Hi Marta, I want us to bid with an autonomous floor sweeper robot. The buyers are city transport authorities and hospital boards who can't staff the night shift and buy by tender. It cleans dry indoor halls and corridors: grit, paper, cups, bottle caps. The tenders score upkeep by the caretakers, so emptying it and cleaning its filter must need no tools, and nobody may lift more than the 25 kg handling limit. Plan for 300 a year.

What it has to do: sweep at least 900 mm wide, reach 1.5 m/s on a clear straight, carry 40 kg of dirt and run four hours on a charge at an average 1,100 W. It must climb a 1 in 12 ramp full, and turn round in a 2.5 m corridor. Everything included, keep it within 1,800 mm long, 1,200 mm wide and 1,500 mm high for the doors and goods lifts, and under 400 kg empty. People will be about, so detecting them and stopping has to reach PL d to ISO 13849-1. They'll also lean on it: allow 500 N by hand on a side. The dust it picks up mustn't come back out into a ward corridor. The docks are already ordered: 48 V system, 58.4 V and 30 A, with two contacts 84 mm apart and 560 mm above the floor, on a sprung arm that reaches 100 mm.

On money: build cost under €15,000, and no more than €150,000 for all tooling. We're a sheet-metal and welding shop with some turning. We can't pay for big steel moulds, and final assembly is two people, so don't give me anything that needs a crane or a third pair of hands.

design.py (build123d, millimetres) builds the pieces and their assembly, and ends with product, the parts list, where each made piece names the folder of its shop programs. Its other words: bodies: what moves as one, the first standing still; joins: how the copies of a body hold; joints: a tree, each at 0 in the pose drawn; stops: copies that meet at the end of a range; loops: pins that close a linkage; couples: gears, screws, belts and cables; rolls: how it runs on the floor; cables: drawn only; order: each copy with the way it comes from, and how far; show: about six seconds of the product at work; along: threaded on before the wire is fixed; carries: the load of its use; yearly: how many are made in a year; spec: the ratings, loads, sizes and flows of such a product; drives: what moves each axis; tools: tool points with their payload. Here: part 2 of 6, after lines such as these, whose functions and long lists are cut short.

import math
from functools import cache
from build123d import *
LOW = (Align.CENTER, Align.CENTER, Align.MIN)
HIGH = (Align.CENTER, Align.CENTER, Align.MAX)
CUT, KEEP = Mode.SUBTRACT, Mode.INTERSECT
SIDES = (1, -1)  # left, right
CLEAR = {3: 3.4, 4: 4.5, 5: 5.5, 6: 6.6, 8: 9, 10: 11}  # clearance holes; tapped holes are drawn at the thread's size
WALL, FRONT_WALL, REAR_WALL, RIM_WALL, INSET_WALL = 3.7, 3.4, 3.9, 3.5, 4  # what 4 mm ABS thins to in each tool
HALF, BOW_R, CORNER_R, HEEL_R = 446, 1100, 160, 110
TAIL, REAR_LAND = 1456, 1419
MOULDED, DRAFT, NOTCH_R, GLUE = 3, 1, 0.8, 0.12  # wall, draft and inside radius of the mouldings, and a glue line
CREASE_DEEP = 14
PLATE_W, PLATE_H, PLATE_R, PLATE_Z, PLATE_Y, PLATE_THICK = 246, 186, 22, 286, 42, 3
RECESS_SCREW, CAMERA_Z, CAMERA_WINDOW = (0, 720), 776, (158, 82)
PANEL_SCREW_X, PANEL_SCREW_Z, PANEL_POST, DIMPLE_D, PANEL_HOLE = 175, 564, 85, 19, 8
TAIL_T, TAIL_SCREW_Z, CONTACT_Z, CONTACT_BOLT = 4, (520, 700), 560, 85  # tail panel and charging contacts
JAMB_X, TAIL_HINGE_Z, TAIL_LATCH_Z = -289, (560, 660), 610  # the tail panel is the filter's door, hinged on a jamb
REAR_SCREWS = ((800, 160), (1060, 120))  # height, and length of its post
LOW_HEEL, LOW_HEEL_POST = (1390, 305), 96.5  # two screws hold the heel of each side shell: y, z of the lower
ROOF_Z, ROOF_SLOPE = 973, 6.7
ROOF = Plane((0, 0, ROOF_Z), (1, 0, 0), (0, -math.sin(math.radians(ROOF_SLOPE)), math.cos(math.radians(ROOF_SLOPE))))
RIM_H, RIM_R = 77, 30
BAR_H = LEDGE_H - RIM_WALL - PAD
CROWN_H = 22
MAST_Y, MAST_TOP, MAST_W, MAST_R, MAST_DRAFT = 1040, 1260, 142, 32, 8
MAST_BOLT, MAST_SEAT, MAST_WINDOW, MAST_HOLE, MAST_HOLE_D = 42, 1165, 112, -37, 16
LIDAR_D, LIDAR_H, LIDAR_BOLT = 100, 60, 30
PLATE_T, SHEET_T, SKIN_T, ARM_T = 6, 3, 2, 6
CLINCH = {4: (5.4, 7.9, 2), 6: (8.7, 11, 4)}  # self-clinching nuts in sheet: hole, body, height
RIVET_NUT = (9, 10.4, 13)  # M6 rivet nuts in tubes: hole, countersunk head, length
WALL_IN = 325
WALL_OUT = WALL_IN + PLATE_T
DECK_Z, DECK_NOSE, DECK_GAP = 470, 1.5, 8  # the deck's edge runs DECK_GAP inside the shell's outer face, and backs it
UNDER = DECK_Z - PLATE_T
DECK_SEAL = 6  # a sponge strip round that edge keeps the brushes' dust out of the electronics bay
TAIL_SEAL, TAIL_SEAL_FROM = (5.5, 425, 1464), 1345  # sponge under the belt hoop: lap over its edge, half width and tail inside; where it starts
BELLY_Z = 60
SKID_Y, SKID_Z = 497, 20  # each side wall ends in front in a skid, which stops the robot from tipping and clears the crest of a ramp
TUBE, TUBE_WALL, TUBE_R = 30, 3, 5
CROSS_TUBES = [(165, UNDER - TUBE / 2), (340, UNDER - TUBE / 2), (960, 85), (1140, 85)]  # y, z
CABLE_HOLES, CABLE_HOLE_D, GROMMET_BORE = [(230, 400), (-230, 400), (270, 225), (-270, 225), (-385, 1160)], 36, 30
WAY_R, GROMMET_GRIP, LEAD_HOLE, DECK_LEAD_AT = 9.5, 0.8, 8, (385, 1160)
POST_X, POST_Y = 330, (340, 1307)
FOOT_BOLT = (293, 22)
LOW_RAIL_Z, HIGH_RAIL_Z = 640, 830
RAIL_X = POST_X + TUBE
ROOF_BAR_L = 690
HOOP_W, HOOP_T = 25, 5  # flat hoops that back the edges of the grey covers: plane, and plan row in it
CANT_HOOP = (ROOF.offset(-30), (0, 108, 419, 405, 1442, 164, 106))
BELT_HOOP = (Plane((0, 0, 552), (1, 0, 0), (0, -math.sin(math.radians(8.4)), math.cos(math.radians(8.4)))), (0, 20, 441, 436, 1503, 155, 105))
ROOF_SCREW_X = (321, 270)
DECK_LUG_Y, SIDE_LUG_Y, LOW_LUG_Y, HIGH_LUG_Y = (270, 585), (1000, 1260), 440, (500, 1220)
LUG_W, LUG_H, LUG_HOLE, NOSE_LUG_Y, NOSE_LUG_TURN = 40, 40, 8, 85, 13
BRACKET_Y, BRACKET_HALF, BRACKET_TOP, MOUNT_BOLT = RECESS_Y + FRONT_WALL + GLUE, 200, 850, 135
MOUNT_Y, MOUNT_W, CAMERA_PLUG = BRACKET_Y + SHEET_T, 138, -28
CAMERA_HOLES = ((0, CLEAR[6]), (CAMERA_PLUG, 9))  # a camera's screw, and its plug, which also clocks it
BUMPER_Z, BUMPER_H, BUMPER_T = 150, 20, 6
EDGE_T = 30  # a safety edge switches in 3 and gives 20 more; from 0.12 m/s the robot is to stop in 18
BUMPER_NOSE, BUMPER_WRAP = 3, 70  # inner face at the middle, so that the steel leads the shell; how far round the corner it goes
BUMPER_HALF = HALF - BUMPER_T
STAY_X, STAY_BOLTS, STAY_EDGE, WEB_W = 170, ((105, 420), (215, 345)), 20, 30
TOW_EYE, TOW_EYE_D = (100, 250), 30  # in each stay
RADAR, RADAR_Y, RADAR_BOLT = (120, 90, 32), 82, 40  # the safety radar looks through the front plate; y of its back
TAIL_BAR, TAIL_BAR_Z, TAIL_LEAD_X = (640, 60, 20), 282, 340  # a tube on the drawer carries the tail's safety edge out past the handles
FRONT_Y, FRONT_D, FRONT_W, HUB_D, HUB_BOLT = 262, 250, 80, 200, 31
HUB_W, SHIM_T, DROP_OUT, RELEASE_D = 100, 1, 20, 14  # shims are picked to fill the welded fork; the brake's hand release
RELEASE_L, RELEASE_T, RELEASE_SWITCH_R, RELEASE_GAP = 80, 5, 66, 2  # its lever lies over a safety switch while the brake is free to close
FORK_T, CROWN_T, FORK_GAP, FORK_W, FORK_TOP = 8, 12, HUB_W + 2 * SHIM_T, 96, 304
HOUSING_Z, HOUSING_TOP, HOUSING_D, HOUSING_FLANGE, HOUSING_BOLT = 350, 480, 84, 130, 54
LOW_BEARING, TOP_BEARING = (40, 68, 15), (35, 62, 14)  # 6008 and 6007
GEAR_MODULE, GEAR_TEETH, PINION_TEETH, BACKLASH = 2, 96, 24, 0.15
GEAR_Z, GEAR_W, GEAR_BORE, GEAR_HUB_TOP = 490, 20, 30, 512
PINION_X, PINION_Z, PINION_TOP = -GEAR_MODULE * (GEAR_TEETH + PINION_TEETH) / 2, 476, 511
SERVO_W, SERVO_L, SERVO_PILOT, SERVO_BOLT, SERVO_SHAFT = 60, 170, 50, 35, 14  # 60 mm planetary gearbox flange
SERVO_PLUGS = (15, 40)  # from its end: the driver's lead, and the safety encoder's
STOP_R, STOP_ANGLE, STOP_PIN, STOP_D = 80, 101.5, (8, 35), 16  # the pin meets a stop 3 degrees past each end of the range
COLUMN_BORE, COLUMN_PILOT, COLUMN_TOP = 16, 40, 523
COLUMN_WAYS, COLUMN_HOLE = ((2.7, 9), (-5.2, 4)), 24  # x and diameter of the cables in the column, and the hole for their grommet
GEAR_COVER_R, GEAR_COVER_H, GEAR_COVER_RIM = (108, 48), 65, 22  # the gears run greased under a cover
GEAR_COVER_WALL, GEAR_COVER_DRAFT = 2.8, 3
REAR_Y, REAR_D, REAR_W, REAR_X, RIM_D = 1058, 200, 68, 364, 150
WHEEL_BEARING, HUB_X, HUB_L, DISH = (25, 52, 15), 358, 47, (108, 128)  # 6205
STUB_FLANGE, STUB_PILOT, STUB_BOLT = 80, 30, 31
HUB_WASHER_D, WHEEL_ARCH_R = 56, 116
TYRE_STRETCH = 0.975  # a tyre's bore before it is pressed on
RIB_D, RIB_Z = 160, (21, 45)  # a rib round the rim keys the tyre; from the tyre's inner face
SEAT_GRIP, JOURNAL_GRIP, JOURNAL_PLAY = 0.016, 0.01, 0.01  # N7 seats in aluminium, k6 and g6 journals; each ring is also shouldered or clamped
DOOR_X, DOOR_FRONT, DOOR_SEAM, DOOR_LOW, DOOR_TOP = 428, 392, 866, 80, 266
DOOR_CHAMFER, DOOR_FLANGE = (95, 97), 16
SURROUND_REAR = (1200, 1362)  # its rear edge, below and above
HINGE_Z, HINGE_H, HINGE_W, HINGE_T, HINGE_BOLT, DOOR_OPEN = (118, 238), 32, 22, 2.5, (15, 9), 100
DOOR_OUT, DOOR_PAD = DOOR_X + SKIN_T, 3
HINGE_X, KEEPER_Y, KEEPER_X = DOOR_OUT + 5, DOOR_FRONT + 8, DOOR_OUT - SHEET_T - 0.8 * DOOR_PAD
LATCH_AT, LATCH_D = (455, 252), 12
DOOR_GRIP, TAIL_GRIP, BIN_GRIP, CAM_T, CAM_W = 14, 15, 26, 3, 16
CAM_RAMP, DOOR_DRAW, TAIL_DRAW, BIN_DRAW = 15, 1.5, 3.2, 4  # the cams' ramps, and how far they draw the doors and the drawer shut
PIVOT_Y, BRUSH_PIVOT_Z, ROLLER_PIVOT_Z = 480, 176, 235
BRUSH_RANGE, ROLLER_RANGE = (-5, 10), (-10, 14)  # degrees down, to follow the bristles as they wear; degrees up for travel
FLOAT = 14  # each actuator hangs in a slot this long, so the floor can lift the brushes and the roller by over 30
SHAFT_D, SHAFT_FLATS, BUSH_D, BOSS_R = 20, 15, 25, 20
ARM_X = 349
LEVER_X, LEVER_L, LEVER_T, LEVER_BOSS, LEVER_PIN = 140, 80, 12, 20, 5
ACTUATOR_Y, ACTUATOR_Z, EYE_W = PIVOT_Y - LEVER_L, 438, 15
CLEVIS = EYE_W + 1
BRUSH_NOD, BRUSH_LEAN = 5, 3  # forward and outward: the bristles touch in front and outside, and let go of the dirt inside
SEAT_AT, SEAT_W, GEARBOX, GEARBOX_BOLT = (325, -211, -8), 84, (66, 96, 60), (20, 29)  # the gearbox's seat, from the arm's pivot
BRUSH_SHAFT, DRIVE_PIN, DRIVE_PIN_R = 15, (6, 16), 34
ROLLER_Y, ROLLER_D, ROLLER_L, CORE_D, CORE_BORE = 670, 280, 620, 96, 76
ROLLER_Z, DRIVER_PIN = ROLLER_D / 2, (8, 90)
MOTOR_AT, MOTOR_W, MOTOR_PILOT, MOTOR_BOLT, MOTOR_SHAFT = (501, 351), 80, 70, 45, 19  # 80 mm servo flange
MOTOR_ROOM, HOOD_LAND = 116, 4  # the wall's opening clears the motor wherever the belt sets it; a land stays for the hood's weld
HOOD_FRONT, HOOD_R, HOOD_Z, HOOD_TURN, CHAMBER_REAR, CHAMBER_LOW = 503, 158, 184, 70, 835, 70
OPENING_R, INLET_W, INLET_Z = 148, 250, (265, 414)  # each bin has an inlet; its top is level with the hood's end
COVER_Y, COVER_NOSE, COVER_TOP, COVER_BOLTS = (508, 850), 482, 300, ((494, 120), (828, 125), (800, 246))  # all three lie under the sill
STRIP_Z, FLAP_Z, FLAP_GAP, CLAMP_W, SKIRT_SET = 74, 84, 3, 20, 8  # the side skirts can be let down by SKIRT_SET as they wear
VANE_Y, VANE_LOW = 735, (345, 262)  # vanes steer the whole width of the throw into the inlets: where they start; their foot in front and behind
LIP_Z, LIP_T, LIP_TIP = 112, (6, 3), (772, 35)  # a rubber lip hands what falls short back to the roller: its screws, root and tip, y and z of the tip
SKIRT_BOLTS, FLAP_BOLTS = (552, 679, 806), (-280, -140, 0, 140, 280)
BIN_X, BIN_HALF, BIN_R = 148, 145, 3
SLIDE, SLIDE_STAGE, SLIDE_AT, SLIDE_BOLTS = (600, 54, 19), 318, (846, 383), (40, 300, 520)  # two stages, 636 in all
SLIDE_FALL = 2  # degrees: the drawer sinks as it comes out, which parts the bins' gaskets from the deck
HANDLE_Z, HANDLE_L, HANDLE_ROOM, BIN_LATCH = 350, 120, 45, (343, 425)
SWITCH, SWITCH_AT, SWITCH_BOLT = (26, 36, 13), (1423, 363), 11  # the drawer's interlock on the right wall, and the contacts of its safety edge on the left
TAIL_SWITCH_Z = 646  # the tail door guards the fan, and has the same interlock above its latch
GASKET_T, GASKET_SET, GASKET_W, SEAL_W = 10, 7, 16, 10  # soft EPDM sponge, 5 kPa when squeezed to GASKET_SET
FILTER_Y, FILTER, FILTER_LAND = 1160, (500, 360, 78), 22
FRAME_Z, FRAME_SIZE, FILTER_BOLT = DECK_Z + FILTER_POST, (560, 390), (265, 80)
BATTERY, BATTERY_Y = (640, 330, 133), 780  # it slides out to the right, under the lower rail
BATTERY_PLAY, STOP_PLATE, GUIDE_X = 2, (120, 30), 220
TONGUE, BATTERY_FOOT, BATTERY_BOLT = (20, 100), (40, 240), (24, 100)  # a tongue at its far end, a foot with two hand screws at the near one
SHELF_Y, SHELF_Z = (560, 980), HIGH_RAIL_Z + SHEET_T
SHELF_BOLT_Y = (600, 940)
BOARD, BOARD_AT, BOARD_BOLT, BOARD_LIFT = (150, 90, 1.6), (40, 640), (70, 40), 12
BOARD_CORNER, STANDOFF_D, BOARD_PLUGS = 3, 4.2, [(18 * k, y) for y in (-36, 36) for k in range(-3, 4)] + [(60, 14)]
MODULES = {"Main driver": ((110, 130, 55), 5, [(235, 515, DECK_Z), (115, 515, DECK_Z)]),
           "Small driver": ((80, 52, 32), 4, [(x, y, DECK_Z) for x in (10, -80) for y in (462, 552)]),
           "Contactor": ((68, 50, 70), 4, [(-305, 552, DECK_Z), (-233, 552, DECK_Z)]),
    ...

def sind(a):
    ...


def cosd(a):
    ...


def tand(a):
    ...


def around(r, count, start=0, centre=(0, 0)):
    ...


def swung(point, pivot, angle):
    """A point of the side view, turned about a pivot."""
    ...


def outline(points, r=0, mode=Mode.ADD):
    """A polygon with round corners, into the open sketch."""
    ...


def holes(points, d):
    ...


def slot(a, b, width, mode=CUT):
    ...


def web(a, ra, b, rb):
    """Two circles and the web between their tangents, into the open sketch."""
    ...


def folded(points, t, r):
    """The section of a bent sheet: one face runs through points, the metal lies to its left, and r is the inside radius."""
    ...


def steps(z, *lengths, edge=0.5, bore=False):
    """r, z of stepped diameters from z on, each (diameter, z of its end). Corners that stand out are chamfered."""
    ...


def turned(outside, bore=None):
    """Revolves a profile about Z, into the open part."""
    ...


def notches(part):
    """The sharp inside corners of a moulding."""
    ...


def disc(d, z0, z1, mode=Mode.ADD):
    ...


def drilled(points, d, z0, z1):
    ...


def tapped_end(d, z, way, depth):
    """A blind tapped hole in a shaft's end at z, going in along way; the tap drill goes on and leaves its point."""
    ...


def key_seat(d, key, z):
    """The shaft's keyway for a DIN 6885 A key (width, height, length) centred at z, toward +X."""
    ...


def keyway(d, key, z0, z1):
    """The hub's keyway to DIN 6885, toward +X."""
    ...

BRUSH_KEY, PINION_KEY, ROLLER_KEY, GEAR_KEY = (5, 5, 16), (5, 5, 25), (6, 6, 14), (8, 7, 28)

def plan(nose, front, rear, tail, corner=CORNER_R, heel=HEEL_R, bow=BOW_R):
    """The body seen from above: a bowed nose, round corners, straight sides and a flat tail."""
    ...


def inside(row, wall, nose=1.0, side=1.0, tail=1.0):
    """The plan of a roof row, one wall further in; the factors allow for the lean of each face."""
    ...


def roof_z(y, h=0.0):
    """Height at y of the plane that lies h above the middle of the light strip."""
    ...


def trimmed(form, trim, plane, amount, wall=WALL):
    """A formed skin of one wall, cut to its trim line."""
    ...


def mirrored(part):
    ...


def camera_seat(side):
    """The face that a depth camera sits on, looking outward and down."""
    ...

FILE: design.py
def camera_boss(wall):
    """The wedge that carries both cameras, or the room one wall inside it."""
    with BuildPart() as boss:
        with BuildSketch(Plane.XZ.offset(-MOUNT_Y - MOULDED)):
            with Locations((0, CAMERA_Z)):
                RectangleRounded(MOUNT_W - 2 * wall, CAMERA_WINDOW[1] - 4 - 2 * wall, 8 - wall)
        extrude(amount=60, taper=DRAFT)
        with Locations(*[camera_seat(side).offset(-wall) for side in SIDES]):
            Box(300, 200, 120, align=LOW, mode=CUT)
    return boss.part


def make_camera_mount(holes_drilled=True):
    with BuildPart() as mount:
        with BuildSketch(Plane.XZ.offset(-MOUNT_Y)):
            with Locations((0, CAMERA_Z)):
                RectangleRounded(2 * MOUNT_BOLT + 20, CAMERA_WINDOW[1] + 8, 8)
            holes([(s * MOUNT_BOLT, CAMERA_Z) for s in SIDES], CLEAR[6])
        extrude(amount=-MOULDED)
        add(camera_boss(0))
        add(camera_boss(MOULDED), mode=CUT)
        if holes_drilled:
            for v, d in CAMERA_HOLES:
                with Locations(*[camera_seat(side).location * Pos(0, v) for side in SIDES]):
                    Cylinder(d / 2, MOULDED, align=HIGH, mode=CUT)
    return mount.part


MAST_H = MAST_TOP - MAST_SEAT
MAST_BOLTS = [(x * MAST_BOLT, y * MAST_BOLT) for x in SIDES for y in SIDES]
MAST_FOOT = Plane((0, 0, roof_z(MAST_Y, RIM_H + CROWN_H + 0.4) - MAST_SEAT), z_dir=ROOF.z_dir)


def mast_form(wall):
    """The pedestal (wall 0), or the room one wall inside it."""
    with BuildPart() as form:
        with BuildSketch(Plane.XY.offset(MAST_H - wall)):
            RectangleRounded(MAST_W - 2 * wall, MAST_W - 2 * wall, MAST_R - wall)
        extrude(amount=wall - MAST_H, taper=-MAST_DRAFT)
        fillet(form.faces().sort_by(Axis.Z)[-1].edges(), 4.5 - wall)
    return form.part


def hollow_bosses(points, high, wall):
    """A moulding's screw bosses (wall 0), or their wells one wall inside them."""
    r = 10 - wall
    with BuildPart() as bosses:
        with Locations(*[(x, y, wall) for x, y in points]):
            Cone(r, r + (high - wall) * tand(DRAFT), high - wall, align=LOW)
    return bosses.part


def make_mast_base():
    """A tapering pedestal for the lidar. Its four bosses reach through the roof to the mast plate."""
    with BuildPart() as mast:
        add(mast_form(0))
        add(mast_form(MOULDED), mode=CUT)
        split(bisect_by=MAST_FOOT)
        add(hollow_bosses(MAST_BOLTS, MAST_H, 0))
        add(hollow_bosses(MAST_BOLTS, MAST_H, MOULDED), mode=CUT)
        fillet(notches(mast.part), NOTCH_R)
        drilled(MAST_BOLTS, CLEAR[6], 0, MOULDED)
        drilled(around(LIDAR_BOLT, 4), CLEAR[6], MAST_H - MOULDED, MAST_H)
        disc(24, MAST_H - MOULDED, MAST_H, CUT)
    return mast.part


def bumper_line(out):
    """The left half of the bumper's line, out from its inner face: middle, start of the corner, middle of the corner, end."""
    turn = math.degrees(math.asin((BUMPER_HALF - CORNER_R) / (BOW_R - CORNER_R)))
    centre = Vector(BUMPER_HALF - CORNER_R, BUMPER_NOSE + BOW_R - (BOW_R - CORNER_R) * cosd(turn))
    return [Vector(0, BUMPER_NOSE - out), *(centre + Vector(sind(a), -cosd(a)) * (CORNER_R + out) for a in (turn, (turn + BUMPER_WRAP) / 2, BUMPER_WRAP))]


def bumper_band(inner, outer):
    flip = lambda p: Vector(-p.X, p.Y)
    with BuildSketch() as band:
        with BuildLine():
            for line in (bumper_line(inner), bumper_line(outer)):
                ThreePointArc(flip(line[1]), line[0], line[1])
                ThreePointArc(*line[1:])
                ThreePointArc(*map(flip, line[1:]))
            for end in (Vector, flip):
                Line(end(bumper_line(inner)[3]), end(bumper_line(outer)[3]))
        make_face()
    return band.sketch


def make_bumper_bar():
    with BuildPart() as bar:
        extrude(bumper_band(0, BUMPER_T), BUMPER_H / 2, both=True)
    return bar.part


def make_bumper_web():
    """Makes an angle of the bar, so that its corners bear a knock."""
    with BuildPart() as plate:
        extrude(bumper_band(-WEB_W, 0), PLATE_T)
    return plate.part


def make_safety_edge():
    """A hollow profile, drawn solid"""
    with BuildPart() as edge:
        extrude(bumper_band(BUMPER_T + 0.1, BUMPER_T + EDGE_T), BUMPER_H / 2, both=True)
        fillet(edge.edges().filter_by(GeomType.CIRCLE).filter_by(lambda e: min(abs(e.radius - r - BUMPER_T - EDGE_T) for r in (BOW_R, CORNER_R)) < 0.1), 5)
    return edge.part


def make_tail_bar():
    length, deep, high = TAIL_BAR
    with BuildPart() as bar:
        with BuildSketch():
            Rectangle(deep, high)
            Rectangle(deep - 2 * SKIN_T, high - 2 * SKIN_T, mode=CUT)
        extrude(amount=length / 2, both=True)
    return bar.part


def make_tail_edge():
    """A hollow profile, drawn solid"""
    length, deep, high = TAIL_BAR
    with BuildPart() as edge:
        with Locations((deep / 2 + 0.1, 0, 0)):
            Box(EDGE_T - 0.1, high, length, align=(Align.MIN, Align.CENTER, Align.CENTER))
        fillet(edge.edges().filter_by(Axis.Z).group_by(Axis.X)[-1], 5)
    return edge.part


def make_bumper_stay():
    nose = BUMPER_NOSE + BOW_R - math.sqrt(BOW_R ** 2 - (STAY_X + PLATE_T) ** 2)
    low, e, ((y0, z0), (y1, z1)) = BUMPER_Z - BUMPER_H / 2 + PLATE_T, STAY_EDGE, STAY_BOLTS
    with BuildPart() as stay:
        with BuildSketch(Plane.YZ):
            outline([(nose, low), (nose + 42, low), (y1 + e, z1 - e), (y1 + e, z1 + e / 2), (y0 + e / 2, z0 + e), (y0 - e, z0 + e),
                     (nose + 26, low + 38), (nose + 22, low + 12), (nose, low + 12)], 1)
            holes(STAY_BOLTS, CLEAR[10])
            holes([TOW_EYE], TOW_EYE_D)
        extrude(amount=PLATE_T)
    return stay.part


def make_bumper_lug():
    """A rib under the deck that straddles the first cross tube and butts on the second."""
    e, ((y0, z0), (y1, z1)), rear = STAY_EDGE, STAY_BOLTS, CROSS_TUBES[1][0] - TUBE / 2
    with BuildPart() as rib:
        with BuildSketch(Plane.YZ):
            outline([(y0 - e, UNDER), (y0 - e, z0 - e / 2), (y1 - e / 2, z1 - e), (y1 + e, z1 - e), (rear, UNDER - TUBE), (rear, UNDER)], 1)
            with Locations(CROSS_TUBES[0]):
                Rectangle(TUBE + 1, TUBE, mode=CUT)
            holes(STAY_BOLTS, CLEAR[10])
        extrude(amount=ARM_T)
    return rib.part


def make_radar_bracket():
    """A channel that hangs from the deck: one behind the front plate, and one in each corner."""
    half = RADAR[0] / 2
    with BuildPart() as bracket:
        with BuildSketch(Plane.XY.offset(UNDER)):
            add(folded([(-half, RADAR_Y + 22), (-half, RADAR_Y), (half, RADAR_Y), (half, RADAR_Y + 22)], SHEET_T, 4))
        extrude(amount=PLATE_Z - RADAR[1] / 2 - UNDER)
        with BuildSketch(Plane.XZ.offset(-RADAR_Y)):
            with Locations((0, PLATE_Z)):
                Circle(15)
            with Locations(*[(s * RADAR_BOLT, PLATE_Z) for s in SIDES]):
                Circle(CLEAR[6] / 2)
        extrude(amount=-SHEET_T, mode=CUT)
    return bracket.part


# ======================================================================== chassis
def module_bolts(name):
    size, _, places = MODULES[name]
    return [(x, y + s * (size[1] / 2 + 8), z) for x, y, z in places for s in SIDES]


NOSE_LUGS = [Pos(0, BOW_R + 2, DECK_Z) * Rot(0, 0, s * NOSE_LUG_TURN) * Pos(0, NOSE_LUG_Y - BOW_R - 2, 0) * Rot(0, 0, -90) for s in SIDES]
FOOT_BOLTS = [(s * FOOT_BOLT[0], y + k * FOOT_BOLT[1]) for y in POST_Y for s in SIDES for k in SIDES]
HOUSING_BOLTS = around(HOUSING_BOLT, 6, 30, (0, FRONT_Y))
SERVO_BOLTS = around(SERVO_BOLT, 4, 45, (PINION_X, FRONT_Y))
STOPS = [(STOP_R * cosd(STOP_ANGLE), FRONT_Y + s * STOP_R * sind(STOP_ANGLE)) for s in SIDES]
BATTERY_BOLTS = [(-BATTERY[0] / 2 - BATTERY_BOLT[0], s * BATTERY_BOLT[1]) for s in SIDES]
GEAR_COVER_BOLTS = [p for x, r, start in zip((0, PINION_X), GEAR_COVER_R, (25, 125)) for s in SIDES for p in around(r + GEAR_COVER_RIM / 2, 1, s * start, (x, 0))]
FILTER_BOLTS = [(s * FILTER_BOLT[0], k * FILTER_BOLT[1]) for s in SIDES for k in SIDES]
STUB_BOLTS = around(STUB_BOLT, 4, 45, (REAR_Y, REAR_D / 2))
ROLLER_AT, ROLLER_PIVOT, BRUSH_PIVOT = (ROLLER_Y, ROLLER_Z), (PIVOT_Y, ROLLER_PIVOT_Z), (PIVOT_Y, BRUSH_PIVOT_Z)
SLIDE_WAY = Vector(0, cosd(SLIDE_FALL), -sind(SLIDE_FALL))
SLIDE_HOLES = [(SLIDE_AT[0] + along * SLIDE_WAY.Y, SLIDE_AT[1] + along * SLIDE_WAY.Z) for along in SLIDE_BOLTS]
SWITCH_BOLTS = [(SWITCH_AT[0], SWITCH_AT[1] + s * SWITCH_BOLT) for s in SIDES]


def swing_slot(point, width, mode=CUT):
    """Room for what swings with the roller's arms, into the open sketch."""
    add(SlotArc(Edge.make_three_point_arc(*(swung(point, ROLLER_PIVOT, angle) for angle in sorted((0, *ROLLER_RANGE)))), width, mode=Mode.PRIVATE), mode=mode)


def motor_opening():
    with BuildSketch() as opening:
        swing_slot(MOTOR_AT, MOTOR_ROOM, Mode.ADD)
        holes([(HOOD_FRONT + SHEET_T + HOOD_R, HOOD_Z)], 2 * (HOOD_R + SHEET_T + HOOD_LAND))
    return opening.sketch


def make_side_wall():
    with BuildPart() as wall:
        with BuildSketch(Plane.YZ):
            outline([(150, UNDER), (150, 410), (345, 290), (385, 215), (440, 150), (440, 100), (480, BELLY_Z),
                     (SKID_Y, BELLY_Z), (SKID_Y, SKID_Z + 8), (SKID_Y + 8, SKID_Z), (SKID_Y + 17, SKID_Z), (SKID_Y + 43, SKID_Z + 26),
                     (SKID_Y + 43, BELLY_Z),  # the roller's opening trims the skid's rear
                     (1190, BELLY_Z), (TAIL - 10, 330),
                     (TAIL - 10, UNDER)], 6)
            slot((ROLLER_Y, 0), ROLLER_AT, 2 * OPENING_R)
            add(motor_opening(), mode=CUT)
            with Locations((REAR_Y + 15, 260)):
                RectangleRounded(290, 140, 40, mode=CUT)
            holes(SLIDE_HOLES, CLEAR[6])
            holes(SWITCH_BOLTS, 4)
            holes([ROLLER_PIVOT, BRUSH_PIVOT], BUSH_D)
            holes([*COVER_BOLTS, LOW_HEEL], 6)
            holes(STUB_BOLTS, CLEAR[8])
            holes([(REAR_Y, REAR_D / 2)], STUB_PILOT + 0.3)
            with Locations((TAIL - BIN_GRIP + BIN_DRAW, BIN_LATCH[1])):
                RectangleRounded(12, 62, 2, align=(Align.MAX, Align.CENTER), mode=CUT)  # the bin latch's cam turns in here
        extrude(amount=PLATE_T)
    return wall.part


def deck_outline(grow):
    """The shell's plan, with a waist where the crease comes in."""
    edge, waist = HALF - DECK_GAP + grow, HALF - DECK_GAP - CREASE_DEEP + grow
    with BuildSketch() as shape:
        add(inside((0, DECK_NOSE, HALF, HALF, TAIL - TAIL_T + WALL, CORNER_R, HEEL_R), DECK_GAP - grow))
        for s in SIDES:
            outline([(s * x, y) for x, y in ((edge + 2, 670), (waist, 925), (waist, TAIL), (edge + 8, TAIL), (edge + 8, 670))][::s], mode=CUT)
    return shape.sketch


def make_deck_seal():
    with BuildPart() as strip:
        extrude(deck_outline(DECK_SEAL), PLATE_T, dir=(0, 0, 1))
        extrude(deck_outline(0), PLATE_T, dir=(0, 0, 1), mode=CUT)
    return strip.part


def make_deck():
    shape = deck_outline(0)
    with BuildPart() as deck:
        with BuildSketch(Plane.XY.offset(UNDER)):
            add(shape)
            x0, x1 = BIN_X - INLET_W / 2, FILTER[0] / 2 - FILTER_LAND
            with Locations(*[(s * (x0 + x1) / 2, FILTER_Y) for s in SIDES]):
                RectangleRounded(x1 - x0, FILTER[1] - 2 * FILTER_LAND, 15, mode=CUT)  # from each bin to the filter
            holes([(0, FRONT_Y)], HOUSING_D + 0.3)
            holes([(PINION_X, FRONT_Y)], SERVO_PILOT + 0.3)
            holes(CABLE_HOLES, CABLE_HOLE_D)
            holes([DECK_LEAD_AT], LEAD_HOLE)
            holes(SERVO_BOLTS, CLEAR[5])
            holes(HOUSING_BOLTS + FOOT_BOLTS, 6)
            holes([(x, y + at) for bolts, at in ((GEAR_COVER_BOLTS, FRONT_Y), (BATTERY_BOLTS, BATTERY_Y), (FILTER_BOLTS, FILTER_Y)) for x, y in bolts], 6)
            holes([(s * RAIL_X, y) for s in SIDES for y in DECK_LUG_Y] + [(p.position.X, p.position.Y) for p in NOSE_LUGS], 6)
            holes([p[:2] for name in MODULES for p in module_bolts(name) if p[2] == DECK_Z], 6)
        extrude(amount=PLATE_T)
    return deck.part


def hood_z(y):
    """Height of the brush chamber's sloping roof at y."""
    return HOOD_Z + HOOD_R * tand(HOOD_TURN / 2) + (y - HOOD_FRONT - SHEET_T) / tand(HOOD_TURN)


def make_roller_hood():
    """The front and roof of the brush chamber. It leads the dirt over the roller to the bin."""
    front, rear = HOOD_FRONT + SHEET_T, CHAMBER_REAR - 0.1
    with BuildPart() as hood:
        with BuildSketch(Plane.YZ):
            add(folded([(front, CHAMBER_LOW), (front, hood_z(front)), (rear, hood_z(rear))], SHEET_T, HOOD_R))
        extrude(amount=WALL_IN, both=True)
        with BuildSketch(Plane.XZ.offset(-front)):
            with Locations(*[(x, FLAP_Z) for x in FLAP_BOLTS]):
                Circle(CLINCH[6][0] / 2)
        extrude(amount=SHEET_T, mode=CUT)
    return hood.part


VANE_X = {"Splitter": (SKIN_T / 2, BIN_X - INLET_W / 2 - SKIN_T / 2), "Deflector": (WALL_IN - SKIN_T / 2, BIN_X + INLET_W / 2 + SKIN_T / 2)}  # front, rear


def vane_way(name):
    front, rear = VANE_X[name]
    return Vector(rear - front, CHAMBER_REAR - VANE_Y)


def vane(name):
    """Hangs from the chamber's roof along X and ends at an inlet's edge; its foot clears the lifted roller."""
    way = vane_way(name)
    ease = SKIN_T / 2 * abs(way.X) / way.Y
    with BuildPart() as plate:
        with BuildSketch(Plane.XZ):
            outline([(0, VANE_LOW[0]), (way.length - ease, VANE_LOW[1]), (way.length - ease, hood_z(CHAMBER_REAR - 2 * ease)), (0, hood_z(VANE_Y - ease))], 1)
        extrude(amount=SKIN_T / 2, both=True)
    return plate.part


def make_splitter():
    return vane("Splitter")


def make_deflector():
    return vane("Deflector")


def inlet(grow):
    with BuildSketch() as shape:
        with Locations((0, sum(INLET_Z) / 2)):
            RectangleRounded(INLET_W + 2 * grow, INLET_Z[1] - INLET_Z[0] + 2 * grow, 15 + grow)
    return shape.sketch


def make_bulkhead():
    opening = inlet(0)
    with BuildPart() as bulkhead:
        with BuildSketch(Plane.XZ.offset(-CHAMBER_REAR)):
            outline([(-WALL_IN, CHAMBER_LOW), (WALL_IN, CHAMBER_LOW), (WALL_IN, UNDER), (-WALL_IN, UNDER)], 2)
            with Locations(*[(s * BIN_X, 0) for s in SIDES]):
                add(opening, mode=CUT)
            holes([(x, z) for x in FLAP_BOLTS for z in (FLAP_Z, LIP_Z)], CLINCH[6][0])
        extrude(amount=-SHEET_T)
    return bulkhead.part


def tube(length, nuts=(), mitre=0):
    """Square tube along Z with holes for rivet nuts in its +Y face, and a vent for the weld gases in its -Y face."""
    with BuildPart() as bar:
        with BuildSketch():
            RectangleRounded(TUBE, TUBE, TUBE_R)
            RectangleRounded(TUBE - 2 * TUBE_WALL, TUBE - 2 * TUBE_WALL, TUBE_R - TUBE_WALL, mode=CUT)
        extrude(amount=length + TUBE * bool(mitre))
        if mitre:
            split(bisect_by=Plane((0, 0, length), z_dir=(0, -sind(mitre), cosd(mitre))), keep=Keep.BOTTOM)
        for z, d, way in [(z, RIVET_NUT[0], 1) for z in nuts] + [(70, 4.5, -1)]:
            with Locations(Plane((0, way * TUBE / 2, z), z_dir=(0, way, 0))):
                Cylinder(d / 2, TUBE_WALL + 1, align=HIGH, mode=CUT)
                if way > 0:
                    Cone(d / 2, RIVET_NUT[1] / 2, (RIVET_NUT[1] - d) / 2, align=HIGH, mode=CUT)
    return bar.part


def make_cross_tube():
    return tube(2 * WALL_IN)


def make_battery_stop():
    """Two stand on the deck along each side of the battery, and one in front of the filter."""
    with BuildPart() as stop:
        with BuildSketch(Plane.YZ):
            length, high = STOP_PLATE
            outline([(-length / 2, 0), (length / 2, 0), (length / 2 - 10, high), (10 - length / 2, high)], 2)
        extrude(amount=PLATE_T)
    return stop.part


def make_battery_keeper():
    """The battery stops against it, with its tongue in the notch."""
    with BuildPart() as stop:
        with BuildSketch(Plane.YZ):
            half, high = TONGUE[1] / 2 + 40, STOP_PLATE[1]
            outline([(-half, 0), (half, 0), (half - 10, high), (10 - half, high)], 2)
            RectangleRounded(TONGUE[1] + 4 * BATTERY_PLAY, 2 * SHEET_T + 1, 1, mode=CUT)
        extrude(amount=PLATE_T)
    return stop.part


def make_actuator_lug():
    """Two make a clevis. The actuator's pin rests at one end of the slot, and rides along it when the floor lifts the bristles."""
    with BuildPart() as tab:
        with BuildSketch(Plane.YZ):
            outline([(-22, UNDER - ACTUATOR_Z), (-14, -14), (14, -14), (22, UNDER - ACTUATOR_Z)], 2)
            slot((0, 0.15), (0, FLOAT - 0.15), 8.3)
        extrude(amount=ARM_T)
    return tab.part


def make_nose_bracket():
    """A channel that stands on the deck and carries the cameras and the front panel."""
    with BuildPart() as bracket:
        with BuildSketch(Plane.XY.offset(DECK_Z)):
            add(folded([(-BRACKET_HALF, BRACKET_Y + 30), (-BRACKET_HALF, BRACKET_Y), (BRACKET_HALF, BRACKET_Y), (BRACKET_HALF, BRACKET_Y + 30)], SHEET_T, 4))
        extrude(amount=BRACKET_TOP - DECK_Z)
        with BuildSketch(Plane.XZ.offset(-BRACKET_Y)):
            with Locations((0, CAMERA_Z)):
                RectangleRounded(CAMERA_WINDOW[0] - 3, CAMERA_WINDOW[1] - 3, 8)
            with Locations((0, 595)):
                RectangleRounded(280, 150, 25)
            with Locations(RECESS_SCREW, *[p for s in SIDES for p in ((s * PANEL_SCREW_X, PANEL_SCREW_Z), (s * MOUNT_BOLT, CAMERA_Z))]):
                Circle(CLINCH[6][0] / 2)
        extrude(amount=-SHEET_T, mode=CUT)
    return bracket.part


def keeper(start, end):
    """A door shuts on a rubber pad on its flange, and the latch's cam turns behind it."""
    with BuildPart() as bracket:
        with BuildSketch():
            add(folded([(start, 0), (end, 0), (end, 32)], SHEET_T, 4))
        extrude(amount=14, both=True)
    return bracket.part


def make_door_keeper():
    """The same bracket backs the shell's sill."""
    return keeper(WALL_OUT, KEEPER_X)


TAIL_KEEPER_Y = TAIL - TAIL_T - 0.8 * DOOR_PAD


def make_tail_keeper():
    """An ear with two clinch nuts carries the door's switch."""
    rise = TAIL_SWITCH_Z - TAIL_LATCH_Z
    with BuildPart() as bracket:
        add(keeper(POST_Y[1] + TUBE / 2, TAIL_KEEPER_Y))
        with BuildSketch(Plane.XZ):
            with Locations((SWITCH_AT[0], 0)):
                RectangleRounded(SWITCH[0] + 2, rise + SWITCH[1] / 2 + 4, 4, align=(Align.CENTER, Align.MIN))
            holes([(SWITCH_AT[0], rise + s * SWITCH_BOLT) for s in SIDES], CLINCH[4][0])
        extrude(amount=-SHEET_T)
    return bracket.part


def flange(start, way, length, x, t):
    """A flange turned in as far as x from the edge of a side panel; the edge runs from start (y, z) along way."""
    along = Vector(0, way.X, way.Y)
    base = Plane((0, *tuple(start)[:2]), x_dir=along.cross(Vector(1, 0, 0)), z_dir=along * -1)
    extrude(base * folded([(2 * t, x), (2 * t, DOOR_OUT), (-1, DOOR_OUT)], t, t), length, dir=along)


def make_left_surround():
    """The panel round the rear wheel, with a flange to the chassis in front and behind."""
    front, low, top = DOOR_SEAM + 1 + 2 * SKIN_T, BELLY_Z, DOOR_TOP
    slope = (Vector(SURROUND_REAR[1], top) - Vector(SURROUND_REAR[0], low)).normalized()
    with BuildPart() as panel:
        with BuildSketch(Plane.YZ.offset(DOOR_X)):
            outline([(front, low), (SURROUND_REAR[0], low), (SURROUND_REAR[1], top), (front, top)])
            slot((REAR_Y, 0), (REAR_Y, REAR_D / 2), 2 * WHEEL_ARCH_R)
            holes([(DOOR_SEAM + HINGE_BOLT[0], z + s * HINGE_BOLT[1]) for z in HINGE_Z for s in SIDES], CLINCH[4][0])
        extrude(amount=SKIN_T)
        flange((front, top), Vector(0, -1), top - low, WALL_OUT, SKIN_T)
        flange(Vector(SURROUND_REAR[0], low) + slope * 40, slope, 215, WALL_OUT, SKIN_T)
    return panel.part


def make_right_surround():
    return mirrored(make_left_surround())


@cache
def make_side_door():
    """The left door, with a flange along its slanted edge."""
    rear, slant = DOOR_SEAM - 1, Vector(DOOR_CHAMFER[0], -DOOR_CHAMFER[1])
    slant *= 1 + 2 * SHEET_T * slant.length / (DOOR_CHAMFER[0] * DOOR_CHAMFER[1])
    corner = Vector(DOOR_FRONT, DOOR_LOW - slant.Y)
    with BuildPart() as door:
        with BuildSketch(Plane.YZ.offset(DOOR_OUT)):
            outline([(DOOR_FRONT, DOOR_TOP), corner, corner + slant, (rear, DOOR_LOW), (rear, DOOR_TOP)], 3)
            holes([(DOOR_SEAM - HINGE_BOLT[0], z + s * HINGE_BOLT[1]) for z in HINGE_Z for s in SIDES], CLINCH[4][0])
            holes([LATCH_AT], LATCH_D + 0.3)
        extrude(amount=-SHEET_T)
        flange(corner + slant.normalized() * 8, slant.normalized(), slant.length - 16, DOOR_OUT - DOOR_FLANGE, SHEET_T)
    return door.part


def make_right_side_door():
    return mirrored(make_side_door())


# ======================================================================== upper frame
POST_Z = DECK_Z + PLATE_T
POST_L = [round(roof_z(y, BAR_H - TUBE) - POST_Z, 2) for y in POST_Y]
LOW_RAIL_Y, HIGH_RAIL_Y = (POST_Y[0] - TUBE / 2, POST_Y[1] + TUBE / 2), (POST_Y[0] + TUBE / 2, POST_Y[1] - TUBE / 2)


def make_foot_plate():
    with BuildPart() as foot:
        with BuildSketch():
            with Locations((-11, 0)):
                RectangleRounded(74, 70, 6)
            holes([(FOOT_BOLT[0] - POST_X, s * FOOT_BOLT[1]) for s in SIDES], CLEAR[6] + 1)
        extrude(amount=PLATE_T)
    return foot.part


def make_front_post():
    return tube(POST_L[0], mitre=ROOF_SLOPE)


def make_rear_post():
    return tube(POST_L[1], [z - POST_Z for z in (*TAIL_SCREW_Z, *(z for z, _ in REAR_SCREWS))], ROOF_SLOPE)


def make_lower_rail():
    return tube(LOW_RAIL_Y[1] - LOW_RAIL_Y[0], [y - LOW_RAIL_Y[0] for y in (LOW_LUG_Y, *SIDE_LUG_Y)])


def make_upper_rail():
    return tube(HIGH_RAIL_Y[1] - HIGH_RAIL_Y[0], [y - HIGH_RAIL_Y[0] for y in (*HIGH_LUG_Y, *SHELF_BOLT_Y)])


def make_roof_bar():
    return tube(ROOF_BAR_L, [ROOF_BAR_L / 2 + s * x for s in SIDES for x in ROOF_SCREW_X])


def hoop(plane, row, round_the_nose):
    """The left half of a hoop, with a tab to each post."""
    tabs = [y / plane.y_dir.Y for y in POST_Y]
    with BuildPart() as half:
        with BuildSketch():
            add(inside(row, 0))
            add(inside(row, HOOP_W), mode=CUT)
            for u, x in zip(tabs, row[2:4]):
                with Locations((POST_X + TUBE / 2, u)):
                    Rectangle(x - HOOP_W / 2 - POST_X - TUBE / 2, HOOP_W, align=(Align.MIN, Align.CENTER))
            with Locations((0, 0 if round_the_nose else tabs[0] - HOOP_W / 2)):
                Rectangle(HALF, 2 * TAIL, align=Align.MIN, mode=KEEP)
        extrude(amount=HOOP_T / 2, both=True)
    return half.part


def make_cant_hoop():
    return hoop(*CANT_HOOP, True)


def make_belt_hoop():
    return hoop(*BELT_HOOP, False)


def make_tail_seal():
    """Two layers, stuck under the belt hoop, shut the slot between the white tail and the grey one that overhangs it."""
    (lap, half, tail), (_, nose, *_, corner, heel) = TAIL_SEAL, BELT_HOOP[1]
    with BuildPart() as layer:
        with BuildSketch():
            add(inside(BELT_HOOP[1], -lap))
            add(plan(nose, half, half, tail, corner, heel), mode=CUT)
            with Locations((0, TAIL_SEAL_FROM)):
                Rectangle(2 * HALF, TAIL, align=(Align.CENTER, Align.MIN), mode=KEEP)
        extrude(amount=GASKET_T)
    return layer.part


def make_mast_beam():
    return tube(2 * POST_X - TUBE)


def make_mast_post():
    return tube(MAST_SEAT - PLATE_T - HIGH_RAIL_Z)


def make_mast_plate():
    with BuildPart() as plate:
        with BuildSketch():
            RectangleRounded(MAST_WINDOW - 4, MAST_WINDOW - 4, 10)
            holes(MAST_BOLTS, 6)
            holes([(0, MAST_HOLE)], MAST_HOLE_D)
        extrude(amount=PLATE_T)
    return plate.part


BOARD_BOLTS = [(x * BOARD_BOLT[0], y * BOARD_BOLT[1]) for x in SIDES for y in SIDES]


def make_shelf():
    y0, y1 = SHELF_Y
    with BuildPart() as shelf:
        with BuildSketch(Plane.XY.offset(HIGH_RAIL_Z)):
            with Locations((0, (y0 + y1) / 2)):
                RectangleRounded(2 * POST_X + TUBE, y1 - y0, 8)
            holes([(s * POST_X, y) for s in SIDES for y in SHELF_BOLT_Y], CLEAR[6] + 1)
            holes([p[:2] for name in MODULES for p in module_bolts(name) if p[2] == SHELF_Z], CLINCH[6][0])
            holes([(BOARD_AT[0] + x, BOARD_AT[1] + y) for x, y in BOARD_BOLTS], STANDOFF_D)
        extrude(amount=SHEET_T)
    return shelf.part


def make_controller_board():
    with BuildPart() as board:
        with BuildSketch():
            RectangleRounded(*BOARD[:2], BOARD_CORNER)
            holes(BOARD_BOLTS, 3.2)
        extrude(amount=BOARD[2])
    return board.part


# ======================================================================== steered drive wheel
HUB_BOLTS = around(HUB_BOLT, 4, 45, (FRONT_Y, FRONT_D / 2))
SEAT_TOP = HOUSING_Z + LOW_BEARING[2]
COLUMN = (steps(FORK_TOP - CROWN_T, (COLUMN_PILOT, FORK_TOP), (52, HOUSING_Z - 6), (47, HOUSING_Z), (LOW_BEARING[0] + JOURNAL_GRIP, SEAT_TOP + 2),
                (38, HOUSING_TOP - TOP_BEARING[2]), (TOP_BEARING[0] + JOURNAL_GRIP, HOUSING_TOP - 0.5), (GEAR_BORE, COLUMN_TOP), edge=0.8),
          steps(FORK_TOP - CROWN_T, (COLUMN_BORE, COLUMN_TOP), edge=0.8, bore=True))
HOUSING = (steps(HOUSING_Z, (HOUSING_D, DECK_Z), (HOUSING_FLANGE, HOUSING_TOP), edge=0.8),
           steps(HOUSING_Z, (LOW_BEARING[1] - SEAT_GRIP, SEAT_TOP), (56, HOUSING_TOP - TOP_BEARING[2] - 0.3),
                 (TOP_BEARING[1] - SEAT_GRIP, HOUSING_TOP), bore=True))
GEAR = (steps(HOUSING_TOP, (42, GEAR_Z), (GEAR_MODULE * (GEAR_TEETH + 2), GEAR_Z + GEAR_W), (50, GEAR_HUB_TOP)),
        steps(HOUSING_TOP, (GEAR_BORE, GEAR_HUB_TOP), bore=True))
PINION = (steps(PINION_Z, (26, GEAR_Z - 1), (GEAR_MODULE * (PINION_TEETH + 2), PINION_TOP)), steps(PINION_Z, (SERVO_SHAFT, PINION_TOP), bore=True))
GEAR_KEY_Z, PINION_KEY_Z = 495, 493
GEAR_WINDOWS, GEAR_WINDOW_D = around(HOUSING_BOLT + 1, 6, 30), 25
RELEASE_SWITCH_AT, RELEASE_X = (FRONT_Y - RELEASE_SWITCH_R, FRONT_D / 2), FORK_GAP / 2 + FORK_T + SWITCH[2] + RELEASE_GAP

def make_fork_crown():
    with BuildPart() as crown:
        with BuildSketch():
            RectangleRounded(FORK_GAP + 2 * FORK_T + 12, FORK_W + 8, 6)
            holes([(0, 0)], COLUMN_PILOT + 0.3)
        extrude(amount=CROWN_T)
    return crown.part


def drop_out():
    """The hub motor's screw holes, and the open slot that lets in its cable and its brake release, into the open sketch."""
    slot((FRONT_Y, 0), (FRONT_Y, FRONT_D / 2), DROP_OUT)
    holes(HUB_BOLTS, CLEAR[8])


def make_fork_leg():
    axle, top = FRONT_D / 2, FORK_TOP - CROWN_T
    with BuildPart() as leg:
        with BuildSketch(Plane.YZ):
            with Locations((FRONT_Y, axle)):
                Circle(FORK_W / 2)
                Rectangle(FORK_W, top - axle, align=(Align.CENTER, Align.MIN))
            with Locations(RELEASE_SWITCH_AT):  # an ear for the brake lever's switch
                RectangleRounded(2 * SWITCH[0], SWITCH[1] + 6, 6)
                holes([(0, s * SWITCH_BOLT) for s in SIDES], 4)
            drop_out()
        extrude(amount=FORK_T)
    return leg.part


def make_hub_shim():
    with BuildPart() as shim:
        with BuildSketch(Plane.YZ):
            with Locations((FRONT_Y, FRONT_D / 2)):
                Circle(42)
            drop_out()
        extrude(amount=SHIM_T)
    return shim.part


def make_steering_column():
    with BuildPart() as column:
        turned(*COLUMN)
        key_seat(GEAR_BORE, GEAR_KEY, GEAR_KEY_Z)
    return column.part


def make_steering_housing():
    with BuildPart() as housing:
        turned(*HOUSING)
        drilled(around(HOUSING_BOLT, 6, 30), CLEAR[6], DECK_Z, HOUSING_TOP)
    return housing.part


def tooth_gaps(teeth, z0, z1, start):
    """Cuts involute gaps of 20 degrees pressure angle into the open part; the first lies at the angle start."""
    pitch = GEAR_MODULE * teeth / 2
    base, root, tip = pitch * cosd(20), pitch - 1.25 * GEAR_MODULE, pitch + GEAR_MODULE + 0.3
    involute = lambda r: math.sqrt(max(r * r / base ** 2 - 1, 0)) - math.acos(min(base / r, 1))
    half = lambda r: math.pi / (2 * teeth) + BACKLASH / (2 * pitch) + involute(r) - involute(pitch)
    flank = lambda side, radii: [(r * math.cos(half(r)), side * r * math.sin(half(r))) for r in radii]
    foot = max(base, root)
    with BuildSketch() as gap:
        with BuildLine():
            for side in SIDES:
                ThreePointArc(*flank(side, (foot, (foot + tip) / 2, tip)))
            Line(*flank(1, [tip]), *flank(-1, [tip]))
            Polyline(*flank(1, sorted({foot, root}, reverse=True)), *flank(-1, sorted({foot, root})))
        make_face()
    with BuildSketch(Plane.XY.offset(z0)) as gaps:
        with PolarLocations(0, teeth, start):
            add(gap.sketch)
    extrude(gaps.sketch, z1 - z0, mode=CUT)


def make_steering_gear():
    with BuildPart() as gear:
        turned(*GEAR)
        tooth_gaps(GEAR_TEETH, GEAR_Z, GEAR_Z + GEAR_W, 0)
        keyway(GEAR_BORE, GEAR_KEY, HOUSING_TOP, GEAR_HUB_TOP)
        drilled(GEAR_WINDOWS, GEAR_WINDOW_D, GEAR_Z, GEAR_Z + GEAR_W)  # a driver reaches the housing's screws through these
        drilled([(STOP_R, 0)], STOP_PIN[0], GEAR_Z, GEAR_Z + GEAR_W)
    return gear.part


def make_steering_pinion():
    with BuildPart() as pinion:
        turned(*PINION)
        tooth_gaps(PINION_TEETH, GEAR_Z - 1, PINION_TOP, 180 / PINION_TEETH)
        keyway(SERVO_SHAFT, PINION_KEY, PINION_Z, PINION_TOP)
    return pinion.part


def make_hub_stator():
    half = HUB_W / 2
    with BuildPart() as stator:
        turned(steps(-half, (84, 14 - half), (40, -28), (170, 28), (40, half - 14), (84, half), edge=0.8))
        for s in SIDES:
            drilled(around(HUB_BOLT, 4, 45), 8, *sorted((s * half, s * (half - 13))))
        disc(RELEASE_D + 0.1, -half, 12 - half, CUT)
        with BuildSketch(Plane.XY.offset(4 - half)):  # a quadrant for the stop of the brake lever
            Circle(11.5)
            with Locations((2, -2)):
                Rectangle(20, 20, align=(Align.MAX, Align.MIN), mode=KEEP)
        extrude(amount=4.2, mode=CUT)
    return stator.part


def make_brake_lever():
    """The hub motor's hand release, reached under the nose. A quarter turn up holds the brake off, so that the robot can be pushed or towed.

    It then leaves its switch, and the safety relay keeps the drives dead until it is down again."""
    half = HUB_W / 2
    with BuildPart() as lever:
        with BuildSketch(Plane.XY.offset(-RELEASE_X)):
            web((0, 0), 11, (-RELEASE_L, 0), 7)
        extrude(amount=-RELEASE_T)
        disc(RELEASE_D, -RELEASE_X, 11.9 - half)
        with Locations((0, 0, 4.1 - half)):
            Box(11, 4, 4, align=(Align.MAX, Align.CENTER, Align.MIN))
    return lever.part


def make_hub_rotor():
    half = FRONT_W / 2 - 5
    with BuildPart() as rotor:
        turned(steps(-half, (HUB_D, half), edge=1), steps(-half, (40.1, -28.1), (171, 28.1), (40.1, half), edge=0, bore=True))
    return rotor.part


def tyre(d, bore, width, shoulder):
    with BuildPart() as band:
        disc(d, 0, width)
        fillet(band.edges().filter_by(GeomType.CIRCLE), shoulder)
        disc(bore, 0, width, CUT)
    return band.part


def make_drive_tyre():
    return tyre(FRONT_D, HUB_D, FRONT_W, 8)


def make_steering_servo():
    """Planetary gearbox and servo motor below their flange, which lies at z = 0."""
    with BuildPart() as servo:
        with BuildSketch():
            RectangleRounded(SERVO_W + 2, SERVO_W + 2, 5)
        extrude(amount=-12)
        disc(SERVO_W, -70, -12)
        with BuildSketch(Plane.XY.offset(-70)):
            RectangleRounded(SERVO_W, SERVO_W, 8)
        extrude(amount=70 - SERVO_L)
        disc(SERVO_PILOT, 0, 3)
        with Locations(*[(-SERVO_W / 2, 0, z - SERVO_L) for z in SERVO_PLUGS]):
            Box(20, 18, 18)
        disc(20.1, -30, 3, CUT)
        drilled(around(SERVO_BOLT, 4, 45), 5, -12, 0)
    return servo.part


def make_steering_shaft():
    top = PINION_TOP - 1 - UNDER
    with BuildPart() as shaft:
        turned(steps(-30, (20, PINION_Z - UNDER), (SERVO_SHAFT, top)))
        key_seat(SERVO_SHAFT, PINION_KEY, PINION_KEY_Z - UNDER)
        disc(6, top - 14, top, CUT)
    return shaft.part


def make_steering_stop():
    with BuildPart() as stop:
        disc(STOP_D, 0, STOP_D)
    return stop.part


@cache
def gear_cover_form(wall):
    """The gear cover's outside (wall 0), or the room under it."""
    ease = wall * tand(45 - GEAR_COVER_DRAFT / 2)
    with BuildPart() as form:
        with BuildSketch(Plane.XY.offset(GEAR_COVER_WALL - wall)):
            web((0, 0), GEAR_COVER_R[0] - ease, (PINION_X, 0), GEAR_COVER_R[1] - ease)
        extrude(amount=GEAR_COVER_H - GEAR_COVER_WALL, dir=(0, 0, 1), taper=GEAR_COVER_DRAFT)
        fillet(form.edges().group_by(Axis.Z)[-1], 12 - wall)
        with Locations((0, 0, GEAR_COVER_WALL - wall)):
            Box(HALF, HALF, 20, align=HIGH)
        fillet(form.faces().filter_by(Axis.Z).sort_by(Axis.Z)[1].inner_wires()[0].edges(), 3 + wall)
    return form.part


@cache
def gear_cover_trim():
    with BuildSketch() as trim:
        web((0, 0), GEAR_COVER_R[0] + GEAR_COVER_RIM, (PINION_X, 0), GEAR_COVER_R[1] + GEAR_COVER_RIM)
        holes(GEAR_COVER_BOLTS, PANEL_HOLE)
        holes([(0, 0)], COLUMN_HOLE)
    return trim.sketch


def make_gear_cover():
    return trimmed(gear_cover_form, gear_cover_trim(), Plane.XY, GEAR_COVER_H + 5, GEAR_COVER_WALL)


def make_column_nut():
    with BuildPart() as nut:
        turned(steps(0, (45, 7), edge=1), steps(0, (GEAR_BORE, 7), edge=0, bore=True))
        with PolarLocations(22.5, 4):
            Box(4, 5, 20, mode=CUT)
    return nut.part


# ======================================================================== rear wheels; each piece lies along Z, outward from its inner face
RIM_L = REAR_X + REAR_W - 2 - HUB_X
RIB_ENDS = [REAR_X - HUB_X + z for z in RIB_Z]
RIM = (steps(0, (76, REAR_X - HUB_X), (RIM_D, RIB_ENDS[0]), (RIB_D, RIB_ENDS[1]), (RIM_D, RIM_L), edge=1),
       steps(0, (WHEEL_BEARING[1] - SEAT_GRIP, WHEEL_BEARING[2]), (46, HUB_L - WHEEL_BEARING[2]), (WHEEL_BEARING[1] - SEAT_GRIP, HUB_L), bore=True)
       + [(DISH[0] / 2, HUB_L), (DISH[1] / 2, RIM_L)])
STUB = (steps(-PLATE_T + 0.5, (STUB_PILOT, 0), (STUB_FLANGE, 10), (32, HUB_X - WALL_OUT),
              (WHEEL_BEARING[0] - JOURNAL_PLAY, HUB_X + HUB_L - 0.5 - WALL_OUT), edge=0.8), None)
WHEEL_SPACER = (steps(0, (32, HUB_L - 2 * WHEEL_BEARING[2]), edge=0.3), steps(0, (WHEEL_BEARING[0] + 0.3, HUB_L - 2 * WHEEL_BEARING[2]), edge=0.3, bore=True))
HUB_WASHER = (steps(0, (32, 1.5), (HUB_WASHER_D, 6), edge=1), steps(0, (CLEAR[8], 6), bore=True))


def make_wheel_rim():
    with BuildPart() as rim:
        turned(*RIM)
    return rim.part


def make_rear_tyre():
    with BuildPart() as band:
        add(tyre(REAR_D, RIM_D * TYRE_STRETCH, REAR_W, 7))
        disc(RIB_D * TYRE_STRETCH, *RIB_Z, CUT)
    return band.part


def make_stub_axle():
    with BuildPart() as stub:
        turned(*STUB)
        tapped_end(8, STUB[0][-1][1], -1, 18)
        drilled(around(STUB_BOLT, 4, 45), CLEAR[8], 0, 10)
    return stub.part


def make_wheel_spacer():
    with BuildPart() as spacer:
        turned(*WHEEL_SPACER)
    return spacer.part


def make_hub_washer():
    with BuildPart() as washer:
        turned(*HUB_WASHER)
    return washer.part


# ======================================================================== lifts
SHAFT_HALF = ARM_X + ARM_T - 0.5
BUSH = (steps(-PLATE_T - 3, (BUSH_D + 0.08, 0), (36, ARM_X - WALL_OUT - 0.4)), steps(-PLATE_T - 3, (SHAFT_D + 0.2, ARM_X - WALL_OUT - 0.4), bore=True))


def flatted(d, flats):
    with BuildSketch(mode=Mode.PRIVATE) as shape:
        Circle(d / 2)
        Rectangle(flats, 2 * d, mode=KEEP)
    return shape.sketch


def shaft_hole(at, turn=0):
    """The arm's hole for the two flats of a cross shaft, into the open sketch."""
    with Locations(at):
        add(flatted(SHAFT_D + 0.2, SHAFT_FLATS + 0.2), rotation=turn, mode=CUT)


def make_cross_shaft():
    with BuildPart() as shaft:
        disc(SHAFT_D, -SHAFT_HALF, SHAFT_HALF)
        for end in SIDES:
            with Locations(*[(s * (SHAFT_FLATS / 2 + 3), 0, end * (ARM_X + ARM_T / 2)) for s in SIDES]):
                Box(6, SHAFT_D, ARM_T, mode=CUT)
            tapped_end(8, end * SHAFT_HALF, -end, 18)
        with Locations(Plane((0, 0, LEVER_X), z_dir=(0, 1, 0))):
            Cylinder(LEVER_PIN / 2, 2 * SHAFT_D, mode=CUT)
    return shaft.part


def make_pivot_bush():
    with BuildPart() as bush:
        turned(*BUSH)
    return bush.part


def make_lift_lever(pinned=True):
    with BuildPart() as lever:
        with BuildSketch(Plane.YZ.offset(-LEVER_T / 2)):
            web((0, 0), LEVER_BOSS, (-LEVER_L, 0), 12)
            holes([(0, 0)], SHAFT_D + 0.05)
            holes([(-LEVER_L, 0)], 6)
        extrude(amount=LEVER_T)
        if pinned:
            Cylinder(LEVER_PIN / 2, 3 * LEVER_BOSS, mode=CUT)
    return lever.part


def make_actuator_case():
    """Hangs from its eye at the origin; the rod leaves along -Z."""
    with BuildPart() as case:
        with BuildSketch(Plane.YZ):
            slot((0, 0), (0, -42), 18, Mode.ADD)
            holes([(0, 0)], 8.1)
        extrude(amount=EYE_W / 2, both=True)
        with BuildSketch(Plane.XY.offset(-36)):
            slot((0, 0), (0, 38), 40, Mode.ADD)
        extrude(amount=-30)
        disc(30, -170, -66)
        with Locations((0, 38)):
            disc(36, -136, -66)
        disc(20.1, -170, -52, CUT)
    return case.part


def make_actuator_rod():
    with BuildPart() as rod:
        disc(20, 17, 140)
        with BuildSketch(Plane.YZ):
            web((0, 0), 9, (0, 22), 6)
            holes([(0, 0)], 8.1)
        extrude(amount=EYE_W / 2, both=True)
    return rod.part


HANGER_L, HANGER_PLAY = CLEVIS + 2 * ARM_T + 2, 0.2  # a washer under its head leaves this play on each side


def shoulder_screw(length):
    """ISO 7379, 8 across: the shoulder's end lies at z = 0."""
    with BuildPart() as pin:
        turned(steps(-11, (6, 0), (8, length), (13, length + 5.5), edge=0.3))
        with BuildSketch(Plane.XY.offset(length + 5.5)):
            RegularPolygon(2, 6, major_radius=False)
        extrude(amount=-3.3, mode=CUT)
    return pin.part


# ======================================================================== side brushes
GEARBOX_BOLTS = [(x * GEARBOX_BOLT[0], y * GEARBOX_BOLT[1]) for x in SIDES for y in SIDES]
FLANGE_H, BRUSH_KEY_Z = 21, 11
BRUSH_FLANGE = (steps(0, (90, 7), (32, FLANGE_H)), steps(0, (BRUSH_SHAFT, FLANGE_H), bore=True))
DRIVE_PINS = around(DRIVE_PIN_R, 2, 90)


def brush_seat(side):
    """The face of an arm that the gearbox stands on."""
    return Pos(side * SEAT_AT[0], *SEAT_AT[1:]) * Rot(0, side * BRUSH_LEAN, 0)
